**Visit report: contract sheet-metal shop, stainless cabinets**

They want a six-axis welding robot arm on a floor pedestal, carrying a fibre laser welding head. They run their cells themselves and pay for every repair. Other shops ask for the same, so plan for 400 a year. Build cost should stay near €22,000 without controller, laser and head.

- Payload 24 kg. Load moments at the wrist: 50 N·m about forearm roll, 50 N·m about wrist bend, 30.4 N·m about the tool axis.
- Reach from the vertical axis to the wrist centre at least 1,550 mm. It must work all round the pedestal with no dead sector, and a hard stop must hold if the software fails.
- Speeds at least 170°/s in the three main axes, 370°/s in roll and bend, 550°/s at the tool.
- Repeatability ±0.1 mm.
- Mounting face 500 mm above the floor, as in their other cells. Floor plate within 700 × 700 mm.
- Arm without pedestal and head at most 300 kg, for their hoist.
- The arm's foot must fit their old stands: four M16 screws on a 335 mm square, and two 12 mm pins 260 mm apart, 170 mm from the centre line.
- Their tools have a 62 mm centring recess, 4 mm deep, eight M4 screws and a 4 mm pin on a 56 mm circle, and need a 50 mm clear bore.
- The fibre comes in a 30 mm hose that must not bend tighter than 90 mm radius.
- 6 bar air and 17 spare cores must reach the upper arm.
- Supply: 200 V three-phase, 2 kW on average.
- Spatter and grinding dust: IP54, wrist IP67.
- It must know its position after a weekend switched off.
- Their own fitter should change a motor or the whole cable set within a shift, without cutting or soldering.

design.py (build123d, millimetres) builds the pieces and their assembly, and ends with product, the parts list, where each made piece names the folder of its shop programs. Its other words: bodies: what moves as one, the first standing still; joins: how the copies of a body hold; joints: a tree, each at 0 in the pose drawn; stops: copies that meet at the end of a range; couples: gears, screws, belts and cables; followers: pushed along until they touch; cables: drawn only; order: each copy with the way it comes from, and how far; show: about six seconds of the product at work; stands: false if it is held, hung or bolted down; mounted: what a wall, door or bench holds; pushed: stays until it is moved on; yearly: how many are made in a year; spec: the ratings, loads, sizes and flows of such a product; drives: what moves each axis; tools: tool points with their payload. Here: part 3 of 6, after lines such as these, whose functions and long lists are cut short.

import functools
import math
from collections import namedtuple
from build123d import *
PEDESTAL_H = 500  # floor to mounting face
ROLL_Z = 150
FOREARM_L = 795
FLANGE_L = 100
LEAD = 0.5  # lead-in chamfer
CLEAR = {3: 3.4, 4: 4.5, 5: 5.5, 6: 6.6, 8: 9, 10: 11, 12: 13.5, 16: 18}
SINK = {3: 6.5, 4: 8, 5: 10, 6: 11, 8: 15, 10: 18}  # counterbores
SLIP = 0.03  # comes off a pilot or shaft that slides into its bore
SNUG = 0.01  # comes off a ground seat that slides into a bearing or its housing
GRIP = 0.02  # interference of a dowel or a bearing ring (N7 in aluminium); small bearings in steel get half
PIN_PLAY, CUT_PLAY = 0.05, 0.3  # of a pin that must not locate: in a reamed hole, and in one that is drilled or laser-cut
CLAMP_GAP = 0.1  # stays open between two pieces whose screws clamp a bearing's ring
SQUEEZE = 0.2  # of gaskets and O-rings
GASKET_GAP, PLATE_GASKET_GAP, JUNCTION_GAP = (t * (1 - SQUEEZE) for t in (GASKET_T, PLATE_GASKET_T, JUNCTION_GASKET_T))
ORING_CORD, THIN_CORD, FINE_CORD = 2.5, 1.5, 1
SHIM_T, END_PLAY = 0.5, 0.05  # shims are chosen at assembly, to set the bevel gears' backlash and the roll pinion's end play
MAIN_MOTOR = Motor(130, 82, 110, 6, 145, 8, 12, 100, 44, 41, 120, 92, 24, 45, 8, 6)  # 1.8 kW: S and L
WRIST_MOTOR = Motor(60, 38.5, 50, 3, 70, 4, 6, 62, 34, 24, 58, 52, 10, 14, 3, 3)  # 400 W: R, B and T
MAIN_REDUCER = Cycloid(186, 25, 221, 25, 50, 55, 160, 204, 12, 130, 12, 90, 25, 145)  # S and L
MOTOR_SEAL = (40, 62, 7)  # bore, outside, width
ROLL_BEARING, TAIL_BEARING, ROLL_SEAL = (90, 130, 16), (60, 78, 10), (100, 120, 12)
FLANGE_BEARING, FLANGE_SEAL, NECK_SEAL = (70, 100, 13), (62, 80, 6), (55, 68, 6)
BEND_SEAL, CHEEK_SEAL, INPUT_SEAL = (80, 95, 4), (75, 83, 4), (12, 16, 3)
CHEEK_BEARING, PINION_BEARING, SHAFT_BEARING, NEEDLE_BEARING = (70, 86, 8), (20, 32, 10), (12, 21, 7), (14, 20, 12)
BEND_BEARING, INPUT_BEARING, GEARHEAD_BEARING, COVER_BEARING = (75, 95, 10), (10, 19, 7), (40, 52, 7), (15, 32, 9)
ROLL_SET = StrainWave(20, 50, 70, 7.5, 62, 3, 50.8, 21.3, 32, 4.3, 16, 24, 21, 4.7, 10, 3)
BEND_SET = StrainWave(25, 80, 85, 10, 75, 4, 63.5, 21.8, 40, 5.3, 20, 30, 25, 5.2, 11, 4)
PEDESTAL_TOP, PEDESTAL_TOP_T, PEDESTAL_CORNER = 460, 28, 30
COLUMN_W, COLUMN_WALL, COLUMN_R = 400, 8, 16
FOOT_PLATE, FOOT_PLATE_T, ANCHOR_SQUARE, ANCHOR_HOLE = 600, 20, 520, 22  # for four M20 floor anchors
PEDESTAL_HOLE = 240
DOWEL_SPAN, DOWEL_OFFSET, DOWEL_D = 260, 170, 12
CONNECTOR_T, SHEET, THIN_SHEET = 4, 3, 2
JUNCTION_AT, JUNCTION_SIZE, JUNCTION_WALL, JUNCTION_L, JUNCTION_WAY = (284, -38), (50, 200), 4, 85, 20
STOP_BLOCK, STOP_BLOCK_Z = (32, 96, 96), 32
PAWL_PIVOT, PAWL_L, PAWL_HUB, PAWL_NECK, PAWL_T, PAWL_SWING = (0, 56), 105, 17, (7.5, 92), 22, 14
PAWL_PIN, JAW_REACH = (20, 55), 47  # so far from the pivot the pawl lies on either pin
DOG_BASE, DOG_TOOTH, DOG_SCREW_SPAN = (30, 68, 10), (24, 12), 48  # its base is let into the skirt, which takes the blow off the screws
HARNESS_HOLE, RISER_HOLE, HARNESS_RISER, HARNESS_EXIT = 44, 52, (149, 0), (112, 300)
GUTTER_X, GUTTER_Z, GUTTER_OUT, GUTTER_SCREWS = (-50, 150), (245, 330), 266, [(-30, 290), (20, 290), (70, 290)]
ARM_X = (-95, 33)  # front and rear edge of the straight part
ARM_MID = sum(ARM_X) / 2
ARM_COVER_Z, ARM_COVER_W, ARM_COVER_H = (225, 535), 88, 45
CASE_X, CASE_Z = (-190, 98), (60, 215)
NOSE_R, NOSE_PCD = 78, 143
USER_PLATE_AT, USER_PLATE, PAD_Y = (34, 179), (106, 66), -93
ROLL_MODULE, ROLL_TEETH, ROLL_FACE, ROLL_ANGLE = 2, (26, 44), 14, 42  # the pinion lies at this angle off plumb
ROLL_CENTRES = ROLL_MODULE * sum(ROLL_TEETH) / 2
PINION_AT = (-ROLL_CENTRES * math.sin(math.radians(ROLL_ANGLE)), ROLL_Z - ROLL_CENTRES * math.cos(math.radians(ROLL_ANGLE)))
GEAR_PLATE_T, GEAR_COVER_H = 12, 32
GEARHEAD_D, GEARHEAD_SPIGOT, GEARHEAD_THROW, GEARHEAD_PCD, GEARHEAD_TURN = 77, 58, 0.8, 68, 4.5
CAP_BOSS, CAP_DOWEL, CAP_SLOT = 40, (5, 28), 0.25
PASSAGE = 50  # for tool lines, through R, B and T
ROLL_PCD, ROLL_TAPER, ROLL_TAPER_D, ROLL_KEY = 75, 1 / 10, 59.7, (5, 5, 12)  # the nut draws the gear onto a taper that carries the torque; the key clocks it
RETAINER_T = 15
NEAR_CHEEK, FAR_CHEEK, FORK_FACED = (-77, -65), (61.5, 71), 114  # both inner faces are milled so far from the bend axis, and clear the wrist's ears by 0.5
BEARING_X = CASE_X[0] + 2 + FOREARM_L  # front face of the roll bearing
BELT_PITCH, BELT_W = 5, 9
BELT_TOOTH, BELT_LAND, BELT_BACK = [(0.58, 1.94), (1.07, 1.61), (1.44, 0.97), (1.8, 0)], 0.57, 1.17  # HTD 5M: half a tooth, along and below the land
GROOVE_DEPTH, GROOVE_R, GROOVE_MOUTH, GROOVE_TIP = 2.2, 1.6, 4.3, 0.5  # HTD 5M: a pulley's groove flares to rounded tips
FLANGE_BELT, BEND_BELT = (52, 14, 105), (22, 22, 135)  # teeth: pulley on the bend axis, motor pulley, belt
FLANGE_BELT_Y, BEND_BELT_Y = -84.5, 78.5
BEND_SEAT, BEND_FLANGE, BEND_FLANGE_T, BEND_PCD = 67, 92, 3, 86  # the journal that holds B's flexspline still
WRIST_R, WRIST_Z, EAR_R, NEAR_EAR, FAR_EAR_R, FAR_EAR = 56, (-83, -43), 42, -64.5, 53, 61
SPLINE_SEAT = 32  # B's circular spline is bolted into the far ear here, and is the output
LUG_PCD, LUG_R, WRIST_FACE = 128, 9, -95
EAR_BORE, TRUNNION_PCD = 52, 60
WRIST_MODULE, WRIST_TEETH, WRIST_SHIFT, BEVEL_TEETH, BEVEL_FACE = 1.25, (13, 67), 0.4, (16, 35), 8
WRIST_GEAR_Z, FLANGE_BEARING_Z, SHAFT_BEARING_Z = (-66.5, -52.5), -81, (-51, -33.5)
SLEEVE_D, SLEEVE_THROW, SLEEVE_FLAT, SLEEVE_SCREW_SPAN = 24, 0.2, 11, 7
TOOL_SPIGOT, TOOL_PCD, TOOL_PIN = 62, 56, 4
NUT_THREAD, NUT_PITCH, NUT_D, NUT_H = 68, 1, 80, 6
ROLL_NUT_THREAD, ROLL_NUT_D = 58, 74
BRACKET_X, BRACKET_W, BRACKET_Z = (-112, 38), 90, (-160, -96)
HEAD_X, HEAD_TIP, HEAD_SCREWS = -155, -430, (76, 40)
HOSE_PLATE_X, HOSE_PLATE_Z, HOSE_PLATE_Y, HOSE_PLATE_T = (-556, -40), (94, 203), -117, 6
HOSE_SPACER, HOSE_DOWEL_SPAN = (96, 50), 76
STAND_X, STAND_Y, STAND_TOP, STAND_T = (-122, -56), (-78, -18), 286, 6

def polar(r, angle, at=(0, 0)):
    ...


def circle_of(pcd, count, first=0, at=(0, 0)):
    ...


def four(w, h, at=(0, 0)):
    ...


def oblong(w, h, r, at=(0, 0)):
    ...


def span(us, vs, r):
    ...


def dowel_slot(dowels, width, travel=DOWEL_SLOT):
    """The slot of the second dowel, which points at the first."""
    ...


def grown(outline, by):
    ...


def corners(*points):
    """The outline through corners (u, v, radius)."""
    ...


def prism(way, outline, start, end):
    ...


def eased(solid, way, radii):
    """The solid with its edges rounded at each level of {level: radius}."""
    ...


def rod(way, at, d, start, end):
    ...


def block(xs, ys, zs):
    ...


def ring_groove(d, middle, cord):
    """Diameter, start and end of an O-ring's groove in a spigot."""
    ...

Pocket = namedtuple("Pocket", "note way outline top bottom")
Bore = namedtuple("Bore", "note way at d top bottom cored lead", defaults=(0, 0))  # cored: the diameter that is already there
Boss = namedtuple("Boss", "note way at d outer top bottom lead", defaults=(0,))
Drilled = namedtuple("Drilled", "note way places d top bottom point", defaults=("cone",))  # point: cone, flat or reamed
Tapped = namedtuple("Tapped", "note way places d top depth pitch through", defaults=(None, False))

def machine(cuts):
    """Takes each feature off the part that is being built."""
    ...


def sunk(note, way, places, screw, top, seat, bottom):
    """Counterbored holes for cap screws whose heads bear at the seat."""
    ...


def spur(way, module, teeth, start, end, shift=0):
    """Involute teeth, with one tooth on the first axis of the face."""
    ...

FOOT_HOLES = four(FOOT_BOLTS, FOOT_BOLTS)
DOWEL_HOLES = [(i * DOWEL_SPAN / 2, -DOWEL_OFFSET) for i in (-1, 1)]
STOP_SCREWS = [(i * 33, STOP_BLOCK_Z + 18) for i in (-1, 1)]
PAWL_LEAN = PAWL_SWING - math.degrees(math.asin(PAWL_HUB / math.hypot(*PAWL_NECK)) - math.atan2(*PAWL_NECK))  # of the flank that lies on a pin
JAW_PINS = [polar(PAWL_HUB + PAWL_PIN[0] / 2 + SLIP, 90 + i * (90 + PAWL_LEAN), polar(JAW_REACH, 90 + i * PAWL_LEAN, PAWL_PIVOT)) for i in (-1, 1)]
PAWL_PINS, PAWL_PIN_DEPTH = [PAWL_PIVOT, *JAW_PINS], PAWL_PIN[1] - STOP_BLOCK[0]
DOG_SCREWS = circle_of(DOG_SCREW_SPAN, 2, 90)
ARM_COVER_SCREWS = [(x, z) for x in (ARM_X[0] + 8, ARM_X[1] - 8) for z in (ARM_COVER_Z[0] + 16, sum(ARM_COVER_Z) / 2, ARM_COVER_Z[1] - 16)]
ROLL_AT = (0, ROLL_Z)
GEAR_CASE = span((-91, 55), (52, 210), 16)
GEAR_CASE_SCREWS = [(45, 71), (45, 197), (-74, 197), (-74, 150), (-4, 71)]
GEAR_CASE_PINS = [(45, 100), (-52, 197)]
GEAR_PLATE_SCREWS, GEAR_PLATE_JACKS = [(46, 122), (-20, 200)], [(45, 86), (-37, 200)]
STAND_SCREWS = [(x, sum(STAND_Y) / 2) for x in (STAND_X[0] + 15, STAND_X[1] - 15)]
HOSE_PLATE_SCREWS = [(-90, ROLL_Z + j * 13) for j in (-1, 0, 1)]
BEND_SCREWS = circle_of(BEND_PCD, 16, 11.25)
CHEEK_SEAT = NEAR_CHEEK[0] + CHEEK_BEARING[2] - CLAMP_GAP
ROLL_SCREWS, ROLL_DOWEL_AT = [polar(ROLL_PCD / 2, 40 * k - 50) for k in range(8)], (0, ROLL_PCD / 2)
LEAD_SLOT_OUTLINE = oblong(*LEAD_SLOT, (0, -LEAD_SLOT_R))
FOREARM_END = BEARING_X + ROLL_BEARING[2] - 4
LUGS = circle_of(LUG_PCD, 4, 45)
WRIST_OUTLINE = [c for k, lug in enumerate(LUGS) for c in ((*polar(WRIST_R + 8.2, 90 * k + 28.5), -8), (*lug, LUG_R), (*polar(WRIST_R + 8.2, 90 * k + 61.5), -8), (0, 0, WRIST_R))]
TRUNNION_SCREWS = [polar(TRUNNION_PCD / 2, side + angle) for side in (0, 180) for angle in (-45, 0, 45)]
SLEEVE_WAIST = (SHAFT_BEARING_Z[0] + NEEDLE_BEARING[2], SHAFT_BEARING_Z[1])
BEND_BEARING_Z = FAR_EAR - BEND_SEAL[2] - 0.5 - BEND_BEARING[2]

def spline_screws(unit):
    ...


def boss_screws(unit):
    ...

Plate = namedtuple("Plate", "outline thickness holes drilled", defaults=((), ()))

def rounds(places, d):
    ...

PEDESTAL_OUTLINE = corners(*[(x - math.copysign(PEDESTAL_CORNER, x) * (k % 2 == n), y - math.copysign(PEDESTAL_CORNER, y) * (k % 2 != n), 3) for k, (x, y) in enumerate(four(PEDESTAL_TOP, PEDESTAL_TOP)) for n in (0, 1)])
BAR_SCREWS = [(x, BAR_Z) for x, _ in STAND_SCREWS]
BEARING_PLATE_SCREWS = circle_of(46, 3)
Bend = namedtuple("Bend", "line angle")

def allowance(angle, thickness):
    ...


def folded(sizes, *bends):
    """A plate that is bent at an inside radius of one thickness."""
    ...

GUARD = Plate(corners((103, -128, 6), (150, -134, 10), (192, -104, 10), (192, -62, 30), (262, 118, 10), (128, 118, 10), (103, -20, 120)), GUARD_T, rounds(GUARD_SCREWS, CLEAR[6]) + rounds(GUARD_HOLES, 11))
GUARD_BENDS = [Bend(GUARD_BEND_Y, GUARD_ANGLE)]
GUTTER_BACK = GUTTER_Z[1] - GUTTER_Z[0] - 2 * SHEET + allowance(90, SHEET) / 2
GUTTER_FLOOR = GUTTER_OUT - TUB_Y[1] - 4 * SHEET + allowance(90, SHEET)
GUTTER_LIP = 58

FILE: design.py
GUTTER = Plate(span(GUTTER_X, (0, GUTTER_BACK + GUTTER_FLOOR + GUTTER_LIP), 8), SHEET,
               rounds([(x, GUTTER_Z[1] - z) for x, z in GUTTER_SCREWS], CLEAR[6]) + rounds([(HARNESS_EXIT[0], GUTTER_Z[1] - HARNESS_EXIT[1])], HARNESS_HOLE))
GUTTER_BENDS = [Bend(GUTTER_BACK, 90), Bend(GUTTER_BACK + GUTTER_FLOOR, 90)]
# The stand's flat starts at the inner end of its foot, and runs toward -y.
STAND_FOOT = STAND_Y[1] - STAND_Y[0] - 2 * STAND_T + allowance(90, STAND_T) / 2
STAND_RISE = STAND_FOOT + allowance(90, STAND_T) / 2 - 2 * STAND_T - CASE_Z[1]  # added to a height, it gives the place in the flat
STAND = Plate(span((-STAND_X[1], -STAND_X[0]), (0, STAND_RISE + STAND_TOP), 5), STAND_T,
              rounds([(-x, STAND_Y[1] - y) for x, y in STAND_SCREWS] + [(-x, STAND_RISE + z) for x, z in BAR_SCREWS], CLEAR[6]))
STAND_BENDS = [Bend(STAND_FOOT, 90)]
# The arm cover is a hat over the harness. Its flat has the middle of the crown at y = 0, and the arm's z along x.
HAT_LOSS = 2 * THIN_SHEET - allowance(90, THIN_SHEET) / 2  # from a bend's line to its outside face
HAT_CROWN = ARM_COVER_W / 2 - HAT_LOSS
HAT_WALL = HAT_CROWN + ARM_COVER_H - 2 * HAT_LOSS
HAT_BRIM = HAT_WALL - HAT_LOSS - ARM_COVER_W / 2 + THIN_SHEET  # added to a distance from the arm's middle, it gives the place in the flat

ARM_COVER = Plate(oblong(ARM_COVER_Z[1] - ARM_COVER_Z[0], 2 * HAT_BRIM + ARM_X[1] - ARM_X[0] - 2, 6, (sum(ARM_COVER_Z) / 2, 0)), THIN_SHEET,
                  rounds([(z, x - ARM_MID + math.copysign(HAT_BRIM, x - ARM_MID)) for x, z in ARM_COVER_SCREWS], CLEAR[6]))
ARM_COVER_BENDS = [Bend(-HAT_WALL, -90), Bend(-HAT_CROWN, 90), Bend(HAT_CROWN, 90), Bend(HAT_WALL, -90)]


def make_arm_cover():
    return folded(ARM_COVER, *ARM_COVER_BENDS)


def make_guard():
    return folded(GUARD, *GUARD_BENDS)


def make_gutter():
    return folded(GUTTER, *GUTTER_BENDS)


def make_hose_stand():
    return folded(STAND, *STAND_BENDS)


# ================================================================ sawn and milled pieces
COLUMN_L = PEDESTAL_H - PEDESTAL_TOP_T - FOOT_PLATE_T


def tube(size, wall, r, length):
    with BuildPart() as piece:
        with BuildSketch():
            RectangleRounded(*size, r)
            RectangleRounded(size[0] - 2 * wall, size[1] - 2 * wall, r - wall, mode=Mode.SUBTRACT)
        extrude(amount=length)
    return piece.part


def make_pedestal_column():
    return tube((COLUMN_W, COLUMN_W), COLUMN_WALL, COLUMN_R, COLUMN_L)


def make_junction_box():
    return tube(JUNCTION_SIZE, JUNCTION_WALL, 2 * JUNCTION_WALL, JUNCTION_L)


def milled(outline, bottom, top, cuts):
    with BuildPart() as piece:
        add(prism("+Z", outline, bottom, top))
        machine(cuts)
    return piece.part


PEDESTAL_TOP_CUTS = [Tapped("foot bolts", "+Z", FOOT_HOLES, 16, 0, PEDESTAL_TOP_T, through=True), Drilled("dowels", "+Z", DOWEL_HOLES, DOWEL_D - GRIP, 0, -18, "reamed")]


def make_pedestal_top():
    with BuildPart() as top:
        add(prism("+Z", PEDESTAL_OUTLINE, -PEDESTAL_TOP_T, 0))
        Cylinder(PEDESTAL_HOLE / 2, 3 * PEDESTAL_TOP_T, mode=Mode.SUBTRACT)
        machine(PEDESTAL_TOP_CUTS)
    return top.part


STOP_BLOCK_OUTLINE = oblong(*STOP_BLOCK[1:], 4, (0, STOP_BLOCK_Z + STOP_BLOCK[2] / 2))
PAWL_ROOM = grown([(*PAWL_PIVOT, PAWL_HUB), *((u, v + rise, PAWL_PIN[0] / 2) for (u, v), rises in zip(JAW_PINS, ((0, 42), (42, 0))) for rise in rises)], 1.5)
STOP_BLOCK_CUTS = [*sunk("screws", "+Z", STOP_SCREWS, 10, STOP_BLOCK[0], STOP_BLOCK[0] - 11, 0), Pocket("room of the pawl", "-Z", PAWL_ROOM, 0, PAWL_T + 0.6),
                   Pocket("drain", "-Z", oblong(18, 30, 6.5, (0, STOP_BLOCK_Z)), 0, 12), Drilled("pins of the pawl", "-Z", PAWL_PINS, PAWL_PIN[0] + PIN_PLAY, PAWL_T, STOP_BLOCK[0] + 1.5, "reamed")]
PAWL_TIP = (PAWL_NECK[0] + (PAWL_L - PAWL_NECK[1]) * math.tan(math.radians(PAWL_SWING)), PAWL_L)
PAWL_FOOT = (PAWL_HUB / math.cos(math.radians(PAWL_SWING - PAWL_LEAN)), 0)
PAWL_OUTLINE = [(0, 0, PAWL_HUB), *corners(*((i * u, v, r) for i in (1, -1) for (u, v), r in ((PAWL_FOOT, 1), (PAWL_NECK, 12), (PAWL_TIP, 2))[::i]))[1:-1]]
PAWL_CUTS = [Drilled("pivot", "+Z", [(0, 0)], PAWL_PIN[0] + 0.1, PAWL_T, -1.5, "reamed")]
DOG_OUTLINE = grown(oblong(*DOG_BASE[:2], 7), -SLIP)
DOG_CUTS = [*(Pocket("face of the tooth", "+Z", span((-DOG_BASE[0] / 2 - 14, DOG_BASE[0] / 2 + 14), sorted((i * DOG_TOOTH[0] / 2, i * (DOG_BASE[1] / 2 + 14))), 12), DOG_TOOTH[1], 0) for i in (-1, 1)),
            *sunk("screws", "+Z", DOG_SCREWS, 6, 0, -6.5, -DOG_BASE[2])]


def make_stop_block():
    return milled(STOP_BLOCK_OUTLINE, 0, STOP_BLOCK[0], STOP_BLOCK_CUTS)


def make_stop_pawl():
    return milled(PAWL_OUTLINE, 0, PAWL_T, PAWL_CUTS)


def make_stop_dog():
    return milled(DOG_OUTLINE, -DOG_BASE[2], DOG_TOOTH[1], DOG_CUTS)


SPACER_OUTLINE, SPACER_T = oblong(*HOSE_SPACER, 4), PAD_Y - HOSE_PLATE_Y
SPACER_DOWELS = circle_of(HOSE_DOWEL_SPAN, 2, 180)
SPACER_CUTS = [Drilled("screws", "+Z", [(0, z - ROLL_Z) for _, z in HOSE_PLATE_SCREWS], CLEAR[5], SPACER_T, -0.5),
               Drilled("locating dowel", "+Z", SPACER_DOWELS[:1], 6, SPACER_T, -1.5, "reamed"), Drilled("clocking dowel", "+Z", SPACER_DOWELS[1:], 6 + CUT_PLAY, SPACER_T, -0.5)]


def make_hose_spacer():
    return milled(SPACER_OUTLINE, 0, SPACER_T, SPACER_CUTS)


# The roll drive's pieces lie along z, which is the elbow's x.
PLATE_Z = (CASE_X[1], CASE_X[1] + GEAR_PLATE_T)
GEAR_Z = (PLATE_Z[1] + 1, PLATE_Z[1] + 1 + ROLL_FACE)
COVER_TOP, TAIL_SEAL_Z = PLATE_Z[1] + GEAR_COVER_H, GEAR_Z[1] + 7
MESH_ANGLE = 90 - ROLL_ANGLE  # from the pinion to the roll axis
SPIGOT_AT = polar(GEARHEAD_THROW, MESH_ANGLE + 90, PINION_AT)
GEARHEAD_ANGLES = [MESH_ANGLE + 60 * k for k in range(1, 6)]
GEARHEAD_SCREWS = [polar(GEARHEAD_PCD / 2, angle, SPIGOT_AT) for angle in GEARHEAD_ANGLES]
CAP_DOWELS = circle_of(GEARHEAD_PCD, 2, MESH_ANGLE + 90, SPIGOT_AT)
COVER_BEARING_Z = GEAR_Z[1] + 2
CAP_ROOF, CAP_TOP = (COVER_BEARING_Z - 0.5, TAIL_SEAL_Z - 1.5), COVER_TOP - 3.5
GEAR_ROOM = ROLL_MODULE * (ROLL_TEETH[1] + 2) + 4
GEAR_GREASE_AT, GEAR_VENT_AT, GEAR_CASE_SIDE = polar(42, 300, ROLL_AT), (-44, 142), GEAR_CASE[2][0] - GEAR_CASE[2][2]
GEAR_CASE_SLOT = dowel_slot(GEAR_CASE_PINS, 6 + SLIP)
GEAR_PLATE_CUTS = [
    Bore("seat of the tail bearing", "+Z", ROLL_AT, TAIL_BEARING[1] - GRIP / 2, PLATE_Z[1], PLATE_Z[1] - TAIL_BEARING[2], lead=LEAD),
    Bore("shoulder of the tail bearing", "+Z", ROLL_AT, TAIL_BEARING[1] - 5, PLATE_Z[1] - TAIL_BEARING[2], PLATE_Z[0] - 0.5),
    Bore("pilot of the gearhead", "+Z", SPIGOT_AT, GEARHEAD_SPIGOT, PLATE_Z[1], PLATE_Z[0] - 0.5),
    *(Pocket("slot for a screw or dowel of the gearhead", "+Z", [(*polar(GEARHEAD_PCD / 2, angle + i * GEARHEAD_TURN, SPIGOT_AT), CLEAR[5] / 2) for i in (-1, 1)], PLATE_Z[1], PLATE_Z[0] - 0.5)
      for angle in (*GEARHEAD_ANGLES, MESH_ANGLE + 90, MESH_ANGLE - 90)),
    Tapped("jacking threads, which lift the plate off its dowels", "+Z", GEAR_PLATE_JACKS, 6, PLATE_Z[1], GEAR_PLATE_T, through=True),
    *sunk("plate screws", "+Z", GEAR_PLATE_SCREWS, 5, PLATE_Z[1], PLATE_Z[1] - 5.5, PLATE_Z[0]),
    Drilled("case screws", "+Z", GEAR_CASE_SCREWS, CLEAR[5], PLATE_Z[1], PLATE_Z[0] - 0.5),
    Drilled("locating dowel", "+Z", GEAR_CASE_PINS[:1], 6, PLATE_Z[1], PLATE_Z[0] - 1.5, "reamed"),
    Pocket("slot of the clocking dowel", "+Z", GEAR_CASE_SLOT, PLATE_Z[1], PLATE_Z[0] - 0.5),
    Drilled("grease outlet", "+Z", [GEAR_VENT_AT], 5, PLATE_Z[1], PLATE_Z[1] - 7),
    Tapped("screw of the grease outlet", "-X", [(GEAR_VENT_AT[1], sum(PLATE_Z) / 2)], 6, GEAR_CASE_SIDE, 14),
    Drilled("grease way", "-X", [(GEAR_VENT_AT[1], sum(PLATE_Z) / 2)], 5, GEAR_CASE_SIDE, GEAR_VENT_AT[0] - 1),
]
GEAR_COVER_EDGE, GEAR_COVER_SEAT = 6, COVER_TOP - 9
GEAR_COVER_CUTS = [
    Bore("room of the roll gear", "-Z", ROLL_AT, GEAR_ROOM, PLATE_Z[1], TAIL_SEAL_Z - 1),
    Bore("room of the pinion cap", "-Z", SPIGOT_AT, GEARHEAD_D + 3, PLATE_Z[1], TAIL_SEAL_Z - 1),
    Pocket("room of the cap's boss and screws", "-Z", [(*polar(GEARHEAD_D / 2 - 10, angle, SPIGOT_AT), 11) for angle in GEARHEAD_ANGLES], TAIL_SEAL_Z - 1, CAP_TOP + 0.5),
    Bore("seat of the tail seal", "-Z", ROLL_AT, NECK_SEAL[1], TAIL_SEAL_Z - 1, TAIL_SEAL_Z + NECK_SEAL[2], lead=LEAD),
    Bore("passage", "-Z", ROLL_AT, NECK_SEAL[0] + 1, TAIL_SEAL_Z + NECK_SEAL[2], COVER_TOP + 0.5),
    Drilled("locating dowel", "-Z", GEAR_CASE_PINS[:1], 6, PLATE_Z[1], PLATE_Z[1] + 9, "reamed"),
    Pocket("slot of the clocking dowel", "-Z", GEAR_CASE_SLOT, PLATE_Z[1], PLATE_Z[1] + 8),
    *sunk("case screws", "+Z", GEAR_CASE_SCREWS, 5, COVER_TOP, GEAR_COVER_SEAT, PLATE_Z[1]),
    Tapped("grease inlet", "+Z", [GEAR_GREASE_AT], 10, COVER_TOP, 11, 1, True),
]


def make_gear_plate():
    return milled(GEAR_CASE, *PLATE_Z, GEAR_PLATE_CUTS)


def make_gear_cover():
    with BuildPart() as cover:
        add(eased(prism("+Z", GEAR_CASE, PLATE_Z[1], COVER_TOP), "+Z", {COVER_TOP: GEAR_COVER_EDGE}))
        machine(GEAR_COVER_CUTS)
    return cover.part


FLANGE_RETAINER_CUTS = [
    Boss("spigot", "+Z", (0, 0), FLANGE_BEARING[1] - 2 * SLIP, LUG_PCD + 2 * LUG_R + 2, FLANGE_BEARING_Z, WRIST_Z[0] - JUNCTION_GAP, LEAD),
    Bore("room of the nut", "+Z", (0, 0), FLANGE_BEARING[1] - 10, FLANGE_BEARING_Z, FLANGE_BEARING_Z - NUT_H - 0.7),
    Bore("seat of the flange seal", "+Z", (0, 0), FLANGE_SEAL[1], FLANGE_BEARING_Z - NUT_H - 0.7, WRIST_FACE + 1),
    Bore("passage", "+Z", (0, 0), TOOL_SPIGOT + 1, WRIST_FACE + 1, WRIST_FACE - 0.5),
    *sunk("screws", "-Z", LUGS, 5, WRIST_FACE, WRIST_FACE + 5.5, WRIST_Z[0]),
]


def make_flange_retainer():
    return milled(WRIST_OUTLINE, WRIST_FACE, FLANGE_BEARING_Z, FLANGE_RETAINER_CUTS)


TOOL_SCREWS, TOOL_PIN_AT = circle_of(TOOL_PCD, 8, 22.5), (-TOOL_PCD / 2, 0)
HEAD_HOLES = four(*HEAD_SCREWS, (0, sum(BRACKET_Z) / 2 - 2))
BRACKET_OUTLINE = span(BRACKET_X, (-BRACKET_W / 2, BRACKET_W / 2), 2)
BRACKET_SEAT, BRACKET_STEP = -FLANGE_L - 10, -38
BRACKET_CUTS = [
    Bore("seat of the tool flange", "+Z", (0, 0), TOOL_SPIGOT + 2 * SLIP, BRACKET_Z[1], -FLANGE_L, lead=LEAD),
    Bore("passage", "+Z", (0, 0), PASSAGE - 6, -FLANGE_L, BRACKET_SEAT - 1),
    Drilled("flange screws", "+Z", TOOL_SCREWS, 4.3, -FLANGE_L, BRACKET_SEAT - 1),
    Drilled("dowel", "+Z", [TOOL_PIN_AT], TOOL_PIN - GRIP, -FLANGE_L, BRACKET_SEAT - 2, "reamed"),
    Pocket("step under the flange", "-Z", span((BRACKET_STEP, BRACKET_X[1] + 14), (-BRACKET_W / 2 - 14, BRACKET_W / 2 + 14), 12), BRACKET_Z[0], BRACKET_SEAT),
    Pocket("lightening pocket", "-Z", span((BRACKET_X[0] + 18, BRACKET_STEP - 6), (6 - BRACKET_W / 2, BRACKET_W / 2 - 6), 12), BRACKET_Z[0], BRACKET_SEAT),
    Tapped("head screws", "-X", HEAD_HOLES, 6, BRACKET_X[0], 12),
]


def make_head_bracket():
    return milled(BRACKET_OUTLINE, *BRACKET_Z, BRACKET_CUTS)


# ================================================================ turned pieces
# Profiles are (radius, z), from the low end to the high end: one for the outside and one for the bore. A groove outside, or a recess in the bore, is (diameter, start, end).
Turned = namedtuple("Turned", "outside bore cuts grooves recesses", defaults=((), (), ()))


def turned(sizes):
    with BuildPart() as piece:
        with BuildSketch(Plane.XZ):
            with BuildLine():
                Polyline(*sizes.outside, *(sizes.bore or [(0, sizes.outside[0][1]), (0, sizes.outside[-1][1])])[::-1], close=True)
            make_face()
        revolve(axis=Axis.Z)
        for d, start, end in sizes.grooves:
            with BuildSketch(Plane.XY.offset(start)):
                Circle(d)
                Circle(d / 2, mode=Mode.SUBTRACT)
            extrude(amount=end - start, mode=Mode.SUBTRACT)
        for d, start, end in sizes.recesses:
            add(rod("+Z", (0, 0), d, start, end), mode=Mode.SUBTRACT)
        machine(sizes.cuts)
    return piece.part


def toothed(sizes, module, teeth, start, end, shift=0):
    """A turned blank with involute teeth from start to end."""
    with BuildPart() as piece:
        add(turned(sizes))
        add(rod("+Z", (0, 0), module * (teeth + 6), start, end) - spur("+Z", module, teeth, start - 1, end + 1, shift), mode=Mode.SUBTRACT)
    return piece.part


def keyway(bore, width, depth, start, end):
    return block((0, bore / 2 + depth), (-width / 2, width / 2), (start, end))


def pulley_outline(teeth):
    """HTD 5M grooves, with one on the x axis."""
    r = teeth * BELT_PITCH / (2 * math.pi) - BELT_LAND
    tip, half = r - GROOVE_TIP, math.degrees(math.asin(GROOVE_MOUTH / 2 / (r - GROOVE_TIP)))
    return [c for a in (360 * k / teeth for k in range(teeth)) for c in ((*polar(tip, a - half), GROOVE_TIP), (*polar(r - GROOVE_DEPTH + GROOVE_R, a), -GROOVE_R), (*polar(tip, a + half), GROOVE_TIP))]


def key_seat(d, width, depth, start, end):
    """A round-ended keyway in a shaft."""
    return Pocket("keyway", "+X", [(0, start + width / 2, width / 2), (0, end - width / 2, width / 2)], d / 2, d / 2 - depth)


# The motor adapter is drawn in its reducer's frame: z = 0 at the seat of the case, rising toward the output.
ADAPTER_Z = (-MAIN_REDUCER.pilot_h - MAIN_REDUCER.wall, -MAIN_REDUCER.pilot_h)
ADAPTER_R, ADAPTER_SCREWS, ADAPTER_PLUGS = MAIN_REDUCER.pilot / 2 - 0.2, circle_of(172, 4, 15), circle_of(144, 2, 90)
ADAPTER_END, ADAPTER_RING_Z = ADAPTER_Z[1] + 5, ADAPTER_Z[1] + 2.3
ADAPTER_SEAL_Z = ADAPTER_Z[0] + MAIN_MOTOR.pilot_h + 2
MOTOR_ADAPTER = Turned(
    [(ADAPTER_R - 1, ADAPTER_Z[0]), (ADAPTER_R, ADAPTER_Z[0] + 1), (ADAPTER_R, ADAPTER_Z[1]), (MAIN_REDUCER.carrier / 2 - SLIP, ADAPTER_Z[1]), (MAIN_REDUCER.carrier / 2 - SLIP, ADAPTER_END - LEAD), (MAIN_REDUCER.carrier / 2 - SLIP - LEAD, ADAPTER_END)],
    [(MAIN_MOTOR.pilot / 2 + LEAD, ADAPTER_Z[0]), (MAIN_MOTOR.pilot / 2, ADAPTER_Z[0] + LEAD), (MAIN_MOTOR.pilot / 2, ADAPTER_SEAL_Z - 1), (MOTOR_SEAL[1] / 2 + LEAD, ADAPTER_SEAL_Z - 1), (MOTOR_SEAL[1] / 2, ADAPTER_SEAL_Z - 1 + LEAD),
     (MOTOR_SEAL[1] / 2, ADAPTER_SEAL_Z + MOTOR_SEAL[2]), (25, ADAPTER_SEAL_Z + MOTOR_SEAL[2]), (25, ADAPTER_END)],
    [Tapped("motor screws", "-Z", circle_of(MAIN_MOTOR.pcd, 4, 45), 8, ADAPTER_Z[0], 16), *sunk("reducer screws", "-Z", ADAPTER_SCREWS, 6, ADAPTER_Z[0], ADAPTER_Z[0] + 7, ADAPTER_Z[1]),
     Tapped("grease inlet and outlet", "-Z", ADAPTER_PLUGS, 10, ADAPTER_Z[0], 12, 1), Drilled("grease ways", "-Z", ADAPTER_PLUGS, 9, ADAPTER_Z[0] + 12, ADAPTER_END + 0.5, "flat")],
    [ring_groove(MAIN_REDUCER.carrier, ADAPTER_RING_Z, THIN_CORD)])

SHAFT_FRONT, ROLL_BEARING_Z = FOREARM_END - FOREARM_L + 2 * CLAMP_GAP, BEARING_X - FOREARM_L
SHAFT_FLANGE = (ROLL_BEARING_Z + ROLL_BEARING[2], ROLL_BEARING_Z + ROLL_BEARING[2] + 11)
# An O-ring round the passage, and the lead bush, close the gap between forearm and roll shaft.
PASSAGE_RING, PASSAGE_RING_Z, LEAD_BUSH_Z = PASSAGE + 2, FOREARM_END - FOREARM_L + (1 - SQUEEZE) * ORING_CORD, SHAFT_FRONT - 10
ROLL_KEY_Z, ROLL_KEY_DEPTH = sum(GEAR_Z) / 2 - 0.5, 2.3
ROLL_SHAFT_D, TAIL_SEAT, TAIL_SEAT_Z = 61, TAIL_BEARING[0] - SNUG, PLATE_Z[0] - 1  # the tail bearing floats on the shaft
ROLL_NUT_Z, ROLL_RELIEF = (GEAR_Z[1], GEAR_Z[1] + 5.5), (GEAR_Z[1] - 1, GEAR_Z[1] + 0.5)
SHAFT_TAPER, GEAR_TAPER = ([((d - ROLL_TAPER * (z - GEAR_Z[0])) / 2, z) for z in (GEAR_Z[0], end)] for d, end in ((ROLL_TAPER_D + 2 * GRIP, ROLL_RELIEF[0]), (ROLL_TAPER_D, GEAR_Z[1])))
ROLL_SHAFT = Turned(
    [(ROLL_BEARING[0] / 2 - SNUG - LEAD, SHAFT_FRONT), (ROLL_BEARING[0] / 2 - SNUG, SHAFT_FRONT + LEAD), (ROLL_BEARING[0] / 2 - SNUG, SHAFT_FLANGE[0]), (ROLL_SEAL[0] / 2, SHAFT_FLANGE[0]), (ROLL_SEAL[0] / 2, SHAFT_FLANGE[1] - 1.5),
     (ROLL_SEAL[0] / 2 - LEAD, SHAFT_FLANGE[1]), (ROLL_SHAFT_D / 2, SHAFT_FLANGE[1]), (ROLL_SHAFT_D / 2, TAIL_SEAT_Z - 3), (TAIL_SEAT / 2, TAIL_SEAT_Z), (TAIL_SEAT / 2, PLATE_Z[1]), *SHAFT_TAPER,
     (ROLL_NUT_THREAD / 2, ROLL_RELIEF[1]), (ROLL_NUT_THREAD / 2, ROLL_NUT_Z[1] + 0.3), (ROLL_NUT_THREAD / 2 - 0.7, TAIL_SEAL_Z - 0.5), (NECK_SEAL[0] / 2, TAIL_SEAL_Z - 0.5),
     (NECK_SEAL[0] / 2, COVER_TOP - 1), (NECK_SEAL[0] / 2 - LEAD, COVER_TOP)],
    [(PASSAGE_RING / 2 + ORING_CORD, SHAFT_FRONT), (PASSAGE_RING / 2 + ORING_CORD, PASSAGE_RING_Z), (PASSAGE / 2, PASSAGE_RING_Z), (PASSAGE / 2, COVER_TOP)],
    [Drilled("forearm screws", "-Z", ROLL_SCREWS, CLEAR[6], SHAFT_FRONT, SHAFT_FLANGE[1] + 0.5), Drilled("dowel", "-Z", [ROLL_DOWEL_AT], 6, SHAFT_FRONT, SHAFT_FRONT + 10, "reamed"),
     Pocket("way for the wrist motors' leads", "-Z", LEAD_SLOT_OUTLINE, SHAFT_FRONT, SHAFT_FLANGE[1] + 0.5),
     key_seat(ROLL_TAPER_D + 0.1, ROLL_KEY[0], ROLL_KEY_DEPTH + 0.05, ROLL_KEY_Z - ROLL_KEY[2] / 2, ROLL_KEY_Z + ROLL_KEY[2] / 2)],
    [(ROLL_NUT_THREAD - 1.6, *ROLL_RELIEF)])
ROLL_NUT = Turned([(ROLL_NUT_D / 2, ROLL_NUT_Z[0]), (ROLL_NUT_D / 2, ROLL_NUT_Z[1] - LEAD), (ROLL_NUT_D / 2 - LEAD, ROLL_NUT_Z[1])], [(ROLL_NUT_THREAD / 2, z) for z in ROLL_NUT_Z],
                  [Drilled("holes for a pin spanner", "+Z", circle_of((ROLL_NUT_D + ROLL_NUT_THREAD) / 2, 4), 4, ROLL_NUT_Z[1], ROLL_NUT_Z[1] - 3.5)])
ROLL_NUT_THREADS = [{"male": male, "d": ROLL_NUT_THREAD, "pitch": NUT_PITCH, "from": [0, 0, ROLL_NUT_Z[1]], "to": [0, 0, end]} for male, end in ((True, ROLL_RELIEF[1]), (False, ROLL_NUT_Z[0]))]
RETAINER_Z = (CASE_X[0] - RETAINER_T, CASE_X[0] - JUNCTION_GAP)
ROLL_RETAINER = Turned(
    [(NOSE_R - 1.5, RETAINER_Z[0]), (NOSE_R, RETAINER_Z[0] + 1.5), (NOSE_R, RETAINER_Z[1]), (ROLL_BEARING[1] / 2 - SLIP, RETAINER_Z[1]), (ROLL_BEARING[1] / 2 - SLIP, ROLL_BEARING_Z - LEAD), (ROLL_BEARING[1] / 2 - SLIP - LEAD, ROLL_BEARING_Z)],
    [(ROLL_SEAL[0] / 2 + 1, RETAINER_Z[0]), (ROLL_SEAL[0] / 2 + 1, RETAINER_Z[0] + 2), (ROLL_SEAL[1] / 2, RETAINER_Z[0] + 2), (ROLL_SEAL[1] / 2, ROLL_BEARING_Z - LEAD), (ROLL_SEAL[1] / 2 + LEAD, ROLL_BEARING_Z)],
    sunk("screws", "-Z", circle_of(NOSE_PCD, 8, 22.5), 5, RETAINER_Z[0], RETAINER_Z[0] + 6, RETAINER_Z[1]))

ROLL_GEAR = Turned([(ROLL_MODULE * (ROLL_TEETH[1] + 2) / 2, z) for z in GEAR_Z], GEAR_TAPER,
                   [Tapped("threads for a puller, which draws the gear off its taper", "+Z", circle_of(71, 3, 60), 5, GEAR_Z[1], ROLL_FACE, through=True)])
ROLL_GEAR_KEYWAY = (ROLL_KEY[0], ROLL_KEY[1] - ROLL_KEY_DEPTH + 0.2)  # width, depth in the hub

# The roll pinion is cut on its shaft and bolted to the flexspline. Its shoulders lie between two bearings: one stands on the housing's shoulder, the other under a shim in the cap.
GEARHEAD_BEARING_Z = (PLATE_Z[0] - 2, PLATE_Z[0] - 2 + GEARHEAD_BEARING[2])
PINION_Z, PINION_FOOT, PINION_TIP = (GEAR_Z[0] - 0.5, GEAR_Z[1] + 0.5), GEARHEAD_BEARING_Z[0] - 5, ROLL_MODULE * (ROLL_TEETH[0] + 2) / 2
PINION_SEATS = (GEARHEAD_BEARING[0] + GRIP / 2, COVER_BEARING[0] + GRIP / 2, ROLL_SET.bore - SNUG)
ROLL_PINION = Turned(
    [(PINION_SEATS[2] / 2 - 0.3, PINION_FOOT - 3), (PINION_SEATS[2] / 2, PINION_FOOT - 2.5), (PINION_SEATS[2] / 2, PINION_FOOT), (PINION_SEATS[0] / 2 - 0.3, PINION_FOOT), (PINION_SEATS[0] / 2, PINION_FOOT + LEAD),
     (PINION_SEATS[0] / 2, GEARHEAD_BEARING_Z[1]), (21.5, GEARHEAD_BEARING_Z[1]), (21.5, PINION_Z[0]), (PINION_TIP, PINION_Z[0]), (PINION_TIP, PINION_Z[1]), (9.5, PINION_Z[1]), (9.5, COVER_BEARING_Z),
     (PINION_SEATS[1] / 2, COVER_BEARING_Z), (PINION_SEATS[1] / 2, COVER_BEARING_Z + COVER_BEARING[2] - LEAD), (PINION_SEATS[1] / 2 - 0.3, COVER_BEARING_Z + COVER_BEARING[2])], (),
    [Tapped("flexspline screws", "-Z", boss_screws(ROLL_SET), 5, PINION_FOOT, 10)])
ROLL_SPLINE_SEAT = PINION_FOOT - ROLL_SET.cup
SPLINE_RIM = 3.5  # so deep the circular spline lies in the housing, and in the motor flange
GEARHEAD_END, GEARHEAD_SHOULDER = PLATE_Z[1] - 4, GEARHEAD_BEARING[1] - 3
CAP_SCREWS, CAP_PINS = ([(u - PINION_AT[0], v - PINION_AT[1]) for u, v in places] for places in (GEARHEAD_SCREWS, CAP_DOWELS))
GEARHEAD_HOUSING = Turned(
    [(GEARHEAD_D / 2 - LEAD, ROLL_SPLINE_SEAT - SPLINE_RIM), (GEARHEAD_D / 2, ROLL_SPLINE_SEAT - SPLINE_RIM + LEAD), (GEARHEAD_D / 2, GEARHEAD_END)],
    [(ROLL_SET.d / 2 + LEAD, ROLL_SPLINE_SEAT - SPLINE_RIM), (ROLL_SET.d / 2, ROLL_SPLINE_SEAT - SPLINE_RIM + LEAD), (ROLL_SET.d / 2, ROLL_SPLINE_SEAT), (ROLL_SET.pitch_d / 2 + 1.1, ROLL_SPLINE_SEAT),
     (ROLL_SET.pitch_d / 2 + 1.1, PINION_FOOT + 1), (GEARHEAD_SHOULDER / 2, PINION_FOOT + 1), (GEARHEAD_SHOULDER / 2, GEARHEAD_BEARING_Z[0]),
     (GEARHEAD_BEARING[1] / 2, GEARHEAD_BEARING_Z[0]), (GEARHEAD_BEARING[1] / 2, GEARHEAD_END - LEAD), (GEARHEAD_BEARING[1] / 2 + LEAD, GEARHEAD_END)],
    [Tapped("spline screws", "-Z", spline_screws(ROLL_SET), ROLL_SET.screw, ROLL_SPLINE_SEAT, 9),
     Boss("eccentric spigot", "+Z", polar(GEARHEAD_THROW, MESH_ANGLE + 90), GEARHEAD_SPIGOT - GRIP, GEARHEAD_D + 3, GEARHEAD_END, PLATE_Z[0], LEAD),
     Tapped("cap screws", "+Z", CAP_SCREWS, 5, PLATE_Z[0], 9), Drilled("dowels of the cap", "+Z", CAP_PINS, CAP_DOWEL[0] - GRIP, PLATE_Z[0], PLATE_Z[0] - 10, "reamed")])
CAP_SHIM_Z = COVER_BEARING_Z + COVER_BEARING[2] + END_PLAY
PINION_CAP = Turned(
    [(GEARHEAD_D / 2, PLATE_Z[1]), (GEARHEAD_D / 2, CAP_ROOF[1]), (CAP_BOSS / 2, CAP_ROOF[1]), (CAP_BOSS / 2, CAP_TOP - LEAD), (CAP_BOSS / 2 - LEAD, CAP_TOP)],
    [(PINION_TIP + 1, PLATE_Z[1]), (PINION_TIP + 1, CAP_ROOF[0]), (COVER_BEARING[1] / 2 + LEAD, CAP_ROOF[0]), (COVER_BEARING[1] / 2, CAP_ROOF[0] + LEAD), (COVER_BEARING[1] / 2, CAP_SHIM_Z + SHIM_T),
     (COVER_BEARING[1] / 2 - 3, CAP_SHIM_Z + SHIM_T), (COVER_BEARING[1] / 2 - 3, CAP_TOP)],
    [Drilled("locating dowel", "-Z", CAP_PINS[:1], CAP_DOWEL[0], PLATE_Z[1], PLATE_Z[1] + 10, "reamed"),
     Pocket("slot of the clocking dowel", "-Z", dowel_slot(CAP_PINS, CAP_DOWEL[0] + SLIP, CAP_SLOT), PLATE_Z[1], PLATE_Z[1] + 9),
     Drilled("screws", "-Z", CAP_SCREWS, CLEAR[5], PLATE_Z[1], CAP_ROOF[1] + 0.5),
     Bore("window for the roll gear", "-Z", polar(ROLL_CENTRES, MESH_ANGLE), GEAR_ROOM, PLATE_Z[1], CAP_ROOF[1] + 0.5, GEAR_ROOM - 36)])
SPLINE_BACK = ROLL_SPLINE_SEAT - ROLL_SET.width
ROLL_MOTOR_Z = SPLINE_BACK - 10
MOTOR_FLANGE = Turned(
    [(GEARHEAD_D / 2, ROLL_MOTOR_Z), (GEARHEAD_D / 2, SPLINE_BACK + SPLINE_RIM - LEAD), (GEARHEAD_D / 2 - LEAD, SPLINE_BACK + SPLINE_RIM)],
    [(WRIST_MOTOR.pilot / 2, ROLL_MOTOR_Z), (WRIST_MOTOR.pilot / 2, SPLINE_BACK - 1.5), (27, SPLINE_BACK - 1.5), (27, SPLINE_BACK), (ROLL_SET.d / 2, SPLINE_BACK), (ROLL_SET.d / 2, SPLINE_BACK + SPLINE_RIM - LEAD), (ROLL_SET.d / 2 + LEAD, SPLINE_BACK + SPLINE_RIM)],
    [*sunk("spline screws", "-Z", spline_screws(ROLL_SET), ROLL_SET.screw, ROLL_MOTOR_Z, ROLL_MOTOR_Z + 4, SPLINE_BACK), Tapped("motor screws", "-Z", circle_of(WRIST_MOTOR.pcd, 4, 45), 4, ROLL_MOTOR_Z, 7.2)])

# The bend journal and its shaft lie along z, which is the forearm's y.
# The bend bearing floats on the journal, between the ear's shoulder and the journal's; the seal runs on the land behind it.
JOURNAL_D, JOURNAL_LAND, JOURNAL_PILOT = BEND_BEARING[0] - SNUG, BEND_SEAL[0] - SNUG, BEND_SET.bore - SNUG
JOURNAL_FLOOR, JOURNAL_SHOULDER = SPLINE_SEAT + BEND_SET.width + BEND_SET.cup, BEND_BEARING_Z + BEND_BEARING[2] + 0.2

JOURNAL_Z, JOURNAL_RING_Z = (BEND_BEARING_Z, FAR_CHEEK[1] + 1), (FAR_CHEEK[0] + BEND_SEAT) / 2
INPUT_BEARING_Z = JOURNAL_Z[1] - INPUT_BEARING[2]
BEND_JOURNAL = Turned(
    [(JOURNAL_D / 2 - LEAD, JOURNAL_Z[0]), (JOURNAL_D / 2, JOURNAL_Z[0] + LEAD), (JOURNAL_D / 2, JOURNAL_SHOULDER), (JOURNAL_LAND / 2 - 0.4, JOURNAL_SHOULDER), (JOURNAL_LAND / 2, JOURNAL_SHOULDER + 0.7),
     (JOURNAL_LAND / 2, BEND_SEAT), (BEND_FLANGE / 2, BEND_SEAT), (BEND_FLANGE / 2, BEND_SEAT + BEND_FLANGE_T), (30, BEND_SEAT + BEND_FLANGE_T), (30, JOURNAL_Z[1])],
    [(33, JOURNAL_Z[0]), (33, JOURNAL_FLOOR - 3), (INPUT_SEAL[1] / 2, JOURNAL_FLOOR - 3), (INPUT_SEAL[1] / 2, INPUT_BEARING_Z), (INPUT_BEARING[1] / 2, INPUT_BEARING_Z), (INPUT_BEARING[1] / 2, JOURNAL_Z[1] - 0.3), (INPUT_BEARING[1] / 2 + 0.3, JOURNAL_Z[1])],
    [Boss("pilot of the flexspline", "-Z", (0, 0), JOURNAL_PILOT, 65.6, JOURNAL_FLOOR - 3, JOURNAL_FLOOR, 0.3),
     Tapped("flexspline screws", "-Z", boss_screws(BEND_SET), 5, JOURNAL_FLOOR, JOURNAL_Z[1] - JOURNAL_FLOOR, through=True),
     Drilled("journal screws", "+Z", BEND_SCREWS, CLEAR[3], BEND_SEAT + BEND_FLANGE_T, BEND_SEAT - 0.5), Tapped("plate screws", "+Z", BEARING_PLATE_SCREWS, 3, JOURNAL_Z[1], 6)],
    [ring_groove(BEND_SEAL[0], JOURNAL_RING_Z, THIN_CORD)])
# The pulley's end screw clamps bearing, spacer ring and wave generator against the shaft's collar.
CAM_Z = (SPLINE_SEAT + 0.3, SPLINE_SEAT + BEND_SET.width + BEND_SET.hub_h + 0.3)
BEND_END, BEND_SHAFT_SEATS = BEND_BELT_Y, (BEND_SET.shaft - SNUG, INPUT_BEARING[0] - SNUG)
SHAFT_KEY, SHAFT_KEY_DEPTH, PULLEY_KEY, PULLEY_KEY_DEPTH = (4, 4, 12), 2.5, (3, 3, 6), 1.8
CAM_KEY_Z = CAM_Z[0] + 1.5 + SHAFT_KEY[2] / 2
BEND_SHAFT = Turned(
    [(7, CAM_Z[0] - 2), (7, CAM_Z[0]), (BEND_SHAFT_SEATS[0] / 2, CAM_Z[0]), (BEND_SHAFT_SEATS[0] / 2, CAM_Z[1] - 1), (BEND_SHAFT_SEATS[1] / 2, CAM_Z[1] - 0.3), (BEND_SHAFT_SEATS[1] / 2, BEND_END - 0.3), (BEND_SHAFT_SEATS[1] / 2 - 0.3, BEND_END)], (),
    [Tapped("end screw", "+Z", [(0, 0)], 3, BEND_END, 7), key_seat(BEND_SET.shaft, SHAFT_KEY[0], SHAFT_KEY_DEPTH, CAM_KEY_Z - SHAFT_KEY[2] / 2, CAM_KEY_Z + SHAFT_KEY[2] / 2),
     key_seat(INPUT_BEARING[0], PULLEY_KEY[0], PULLEY_KEY_DEPTH, BEND_END - PULLEY_KEY[2] - 1.5, BEND_END + 2)])
SPACER_RING = Turned([(7, CAM_Z[1]), (7, JOURNAL_FLOOR - 5), (INPUT_SEAL[0] / 2, JOURNAL_FLOOR - 5), (INPUT_SEAL[0] / 2, INPUT_BEARING_Z - LEAD), (INPUT_SEAL[0] / 2 - 0.1, INPUT_BEARING_Z)],
                     [(INPUT_BEARING[0] / 2 + SLIP, z) for z in (CAM_Z[1], INPUT_BEARING_Z)])  # the input seal runs on its neck

# The trunnion, the bevel pinion and its pulley lie along z, which is the wrist's -y.
TRUNNION_Z = (CLAMP_GAP - NEAR_EAR, CHEEK_BEARING[2] + 2 - CHEEK_SEAT)
PINION_BEARING_Z = (75, 75 + PINION_BEARING[2])  # the lip behind it takes the pinion's thrust
TRUNNION_NOSE, TRUNNION_RING_Z = -NEAR_EAR - 3.5, TRUNNION_Z[0] - 0.7 * THIN_CORD
TRUNNION_D, TRUNNION_PILOT, TRUNNION_BORE = CHEEK_BEARING[0] - SNUG, EAR_BORE - GRIP, PINION_BEARING[1] - GRIP / 2
TRUNNION = Turned(
    [(TRUNNION_PILOT / 2 - 0.3, TRUNNION_NOSE), (TRUNNION_PILOT / 2, TRUNNION_NOSE + 0.3), (TRUNNION_PILOT / 2, TRUNNION_Z[0]), (TRUNNION_D / 2 - LEAD, TRUNNION_Z[0]), (TRUNNION_D / 2, TRUNNION_Z[0] + LEAD),
     (TRUNNION_D / 2, TRUNNION_Z[1] - 2), (37.5, TRUNNION_Z[1] - 2), (37.5, TRUNNION_Z[1]), (22, TRUNNION_Z[1]), (22, PINION_BEARING_Z[1] + 1)],
    [(22.5, TRUNNION_NOSE), (22.5, PINION_BEARING_Z[0] - 1.5), (TRUNNION_BORE / 2 + LEAD, PINION_BEARING_Z[0] - 1.5), (TRUNNION_BORE / 2, PINION_BEARING_Z[0] - 1), (TRUNNION_BORE / 2, PINION_BEARING_Z[1]), (14.5, PINION_BEARING_Z[1]), (14.5, PINION_BEARING_Z[1] + 1)],
    [Drilled("screws", "+Z", TRUNNION_SCREWS, CLEAR[4], TRUNNION_Z[1], TRUNNION_Z[0] - 0.5)], [ring_groove(EAR_BORE, TRUNNION_RING_Z, THIN_CORD)])
# The cheek seal runs on this ring, and an O-ring in its face closes it against the ear.
CHEEK_RING_Z, CHEEK_RING_BORE = (-NEAR_EAR, -NEAR_EAR + (1 - SQUEEZE) * FINE_CORD, -CHEEK_SEAT), CHEEK_BEARING[0] + SLIP
CHEEK_RING = Turned(
    [(CHEEK_SEAL[0] / 2 - 0.2, CHEEK_RING_Z[0]), (CHEEK_SEAL[0] / 2, CHEEK_RING_Z[0] + LEAD), (CHEEK_SEAL[0] / 2, CHEEK_RING_Z[2])],
    [(CHEEK_BEARING[0] / 2 + 1.3 * FINE_CORD, z) for z in CHEEK_RING_Z[:2]] + [(CHEEK_RING_BORE / 2, z) for z in CHEEK_RING_Z[1:]])
# The pulley is dished over the trunnion, whose screws are reached through its web. Its hub runs in the pinion's bearing.
PULLEY_R, PULLEY_Z = FLANGE_BELT[0] * BELT_PITCH / (2 * math.pi) - BELT_LAND, (-FLANGE_BELT_Y - BELT_W / 2 - 0.3, -FLANGE_BELT_Y + BELT_W / 2 + 0.3)
PULLEY_HUB, PULLEY_END, PINION_SHANK, PINION_KEY = PINION_BEARING[0] - SNUG, PINION_BEARING_Z[1] - 0.5, 12, (4, 4, 8)
HUB_KEYWAY, END_WASHER, PINION_WASHER = (4, 1.8), (4.3, 16, 1.5), (12.1, 24, 1.5)
FLANGE_PULLEY = Turned(
    [(PULLEY_HUB / 2 - 0.3, PINION_BEARING_Z[0] + 0.3), (PULLEY_HUB / 2, PINION_BEARING_Z[0] + 0.6), (PULLEY_HUB / 2, PULLEY_Z[0]), (PULLEY_R + 1, PULLEY_Z[0]), (PULLEY_R + 1, PULLEY_Z[1])],
    [(PINION_SHANK / 2, PINION_BEARING_Z[0] + 0.3), (PINION_SHANK / 2, PULLEY_END), (8.2, PULLEY_END), (8.2, PULLEY_Z[1])],
    [Boss("hub", "-Z", (0, 0), PULLEY_HUB, 71, PULLEY_Z[0], PINION_BEARING_Z[1]), Boss("dish", "-Z", (0, 0), 24, 71, PINION_BEARING_Z[1], PINION_BEARING_Z[1] + 1.5),
     Drilled("ways to the trunnion's screws", "-Z", circle_of(TRUNNION_PCD, 8), SINK[4], PINION_BEARING_Z[1] + 1.5, PULLEY_Z[1] + 0.5)])

FLANGE_TIP = WRIST_MODULE * (WRIST_TEETH[1] / 2 + 1 - WRIST_SHIFT)
NUT_Z = (FLANGE_BEARING_Z - NUT_H, FLANGE_BEARING_Z)
NUT_RELIEF, FLANGE_SEAT = (NUT_Z[1] - 1.5, NUT_Z[1] + 0.5), FLANGE_BEARING[0] - SNUG
FLANGE = Turned(
    [(TOOL_SPIGOT / 2 - 0.3, -FLANGE_L), (TOOL_SPIGOT / 2, -FLANGE_L + 0.8), (TOOL_SPIGOT / 2, NUT_Z[0]), (NUT_THREAD / 2 - 0.7, NUT_Z[0]), (NUT_THREAD / 2, NUT_Z[0] + 0.7), (NUT_THREAD / 2, NUT_RELIEF[1]), (FLANGE_SEAT / 2 - LEAD, NUT_RELIEF[1]),
     (FLANGE_SEAT / 2, NUT_RELIEF[1] + LEAD), (FLANGE_SEAT / 2, FLANGE_BEARING_Z + FLANGE_BEARING[2]), (37.2, FLANGE_BEARING_Z + FLANGE_BEARING[2]), (37.2, WRIST_GEAR_Z[0]), (FLANGE_TIP, WRIST_GEAR_Z[0]), (FLANGE_TIP, WRIST_GEAR_Z[1]),
     (NECK_SEAL[0] / 2, WRIST_GEAR_Z[1]), (NECK_SEAL[0] / 2, WRIST_Z[1] - 1), (NECK_SEAL[0] / 2 - LEAD, WRIST_Z[1])],
    [(PASSAGE / 2, -FLANGE_L), (PASSAGE / 2, WRIST_Z[1])],
    [Tapped("tool screws", "-Z", TOOL_SCREWS, 4, -FLANGE_L, 8), Drilled("tool pin", "-Z", [TOOL_PIN_AT], TOOL_PIN, -FLANGE_L, -FLANGE_L + 6.5, "reamed")],
    [(NUT_THREAD - 1.6, *NUT_RELIEF)])
FLANGE_NUT = Turned([(NUT_D / 2 - LEAD, NUT_Z[0]), (NUT_D / 2, NUT_Z[0] + LEAD), (NUT_D / 2, NUT_Z[1])], [(NUT_THREAD / 2, NUT_Z[0]), (NUT_THREAD / 2, NUT_Z[1])],
                    [Drilled("holes for a pin spanner", "-Z", circle_of((NUT_D + NUT_THREAD) / 2, 2), 3, NUT_Z[0], NUT_Z[0] + 3)])
NUT_THREADS = [{"male": male, "d": NUT_THREAD, "pitch": NUT_PITCH, "from": [0, 0, NUT_Z[0]], "to": [0, 0, end]} for male, end in ((True, NUT_RELIEF[0]), (False, NUT_Z[1]))]

WHEEL_Z = (SHAFT_BEARING_Z[1] + SHAFT_BEARING[2], -8.5)
SHAFT_JOURNAL, SHAFT_SEAT = NEEDLE_BEARING[0], SHAFT_BEARING[0]  # the needles run straight on the hardened journal
SHAFT_TIP = WRIST_MODULE * (WRIST_TEETH[0] / 2 + 1 + WRIST_SHIFT)
SHAFT_PINION_Z, WHEEL_KEY_Z = (WRIST_GEAR_Z[0] - 0.5, WRIST_GEAR_Z[1] + 0.5), WHEEL_Z[1] - 1.5 - SHAFT_KEY[2] / 2
WRIST_SHAFT = Turned(
    [(SHAFT_TIP, SHAFT_PINION_Z[0]), (SHAFT_TIP, SHAFT_PINION_Z[1]), (SHAFT_JOURNAL / 2, SHAFT_PINION_Z[1]), (SHAFT_JOURNAL / 2, SHAFT_BEARING_Z[1]), (SHAFT_SEAT / 2, SHAFT_BEARING_Z[1]),
     (SHAFT_SEAT / 2, WHEEL_Z[1] - LEAD), (SHAFT_SEAT / 2 - 0.3, WHEEL_Z[1])], (),
    [Tapped("end screw", "+Z", [(0, 0)], 4, WHEEL_Z[1], 9.5), key_seat(SHAFT_SEAT, SHAFT_KEY[0], SHAFT_KEY_DEPTH, WHEEL_KEY_Z - SHAFT_KEY[2] / 2, WHEEL_KEY_Z + SHAFT_KEY[2] / 2)])
SLEEVE_Z, SLEEVE_SEATS = (SHAFT_BEARING_Z[0], WHEEL_Z[0]), (NEEDLE_BEARING[1] - GRIP, SHAFT_BEARING[1] - GRIP / 2)
ECCENTRIC_SLEEVE = Turned(
    [(SLEEVE_D / 2 + SLEEVE_THROW + 0.05, z) for z in SLEEVE_Z],
    [(SLEEVE_SEATS[0] / 2 + 0.3, SLEEVE_Z[0]), (SLEEVE_SEATS[0] / 2, SLEEVE_Z[0] + 0.3), (SLEEVE_SEATS[0] / 2, SLEEVE_WAIST[0]), (7.5, SLEEVE_WAIST[0]), (7.5, SLEEVE_WAIST[1] - 0.5), (9.3, SLEEVE_WAIST[1] - 0.5),
     (9.3, SLEEVE_WAIST[1]), (SLEEVE_SEATS[1] / 2, SLEEVE_WAIST[1]), (SLEEVE_SEATS[1] / 2, SLEEVE_Z[1] - 0.3), (SLEEVE_SEATS[1] / 2 + 0.3, SLEEVE_Z[1])],
    [Pocket("flat for the set screws", "+X", [(i * 10, sum(SLEEVE_WAIST) / 2, 2.05) for i in (-1, 1)], SLEEVE_D / 2 + 1, SLEEVE_FLAT)])


def make_motor_adapter():
    return turned(MOTOR_ADAPTER)


def make_roll_shaft():
    return turned(ROLL_SHAFT)


def make_roll_retainer():
    return turned(ROLL_RETAINER)


def make_roll_gear():
    with BuildPart() as gear:
        add(toothed(ROLL_GEAR, ROLL_MODULE, ROLL_TEETH[1], *GEAR_Z))
        add(keyway(ROLL_TAPER_D, *ROLL_GEAR_KEYWAY, *GEAR_Z), mode=Mode.SUBTRACT)
    return gear.part


def make_roll_pinion():
    return toothed(ROLL_PINION, ROLL_MODULE, ROLL_TEETH[0], *PINION_Z)


def make_roll_nut():
    return turned(ROLL_NUT)


def make_gearhead_housing():
    return turned(GEARHEAD_HOUSING)


def make_pinion_cap():
    return turned(PINION_CAP)


def make_motor_flange():
    return turned(MOTOR_FLANGE)


def make_bend_journal():
    return turned(BEND_JOURNAL)


def make_bend_shaft():
    return turned(BEND_SHAFT)


def make_cheek_ring():
    return turned(CHEEK_RING)


def make_flange_pulley():
    with BuildPart() as pulley:
        add(turned(FLANGE_PULLEY))
        add(prism("+Z", pulley_outline(FLANGE_BELT[0]), PINION_BEARING_Z[0], PULLEY_Z[1] + 1), mode=Mode.INTERSECT)
        add(keyway(PINION_SHANK, *HUB_KEYWAY, PINION_BEARING_Z[0], PULLEY_END), mode=Mode.SUBTRACT)
    return pulley.part


def make_eccentric_sleeve():
    with BuildPart() as sleeve:
        add(turned(ECCENTRIC_SLEEVE))
        add(rod("+Z", (SLEEVE_THROW, 0), SLEEVE_D - SNUG, *SLEEVE_Z), mode=Mode.INTERSECT)
    return sleeve.part


def make_trunnion():
    return turned(TRUNNION)


def make_flange():
    return toothed(FLANGE, WRIST_MODULE, WRIST_TEETH[1], *WRIST_GEAR_Z, -WRIST_SHIFT)


def make_flange_nut():
    return turned(FLANGE_NUT)


def make_spacer_ring():
    return turned(SPACER_RING)


def make_wrist_shaft():
    return toothed(WRIST_SHAFT, WRIST_MODULE, WRIST_TEETH[0], *SHAFT_PINION_Z, WRIST_SHIFT)


# ================================================================ servo motors
# z = 0 is the flange's face, and the shaft points to +z. Sockets lie toward +x.
RUNNING = 0.05  # between the fixed and the turning parts of a unit
POWER_THREAD, ELBOW_POWER_THREAD, SIGNAL_THREAD, LONG_BARREL = 28, 23, 14, 48


def motor_length(m):
    return m.stator + m.brake + m.cap


def motor_sockets(m):
    """Thread, level and reach of the brake's power socket and of the encoder's socket."""
    return [(POWER_THREAD if m is MAIN_MOTOR else ELBOW_POWER_THREAD, -m.stator - m.brake / 2, m.brake_d / 2 + 8), (SIGNAL_THREAD, -m.stator - m.brake - m.cap / 2 + 8, m.cap_d / 2 + 8)]
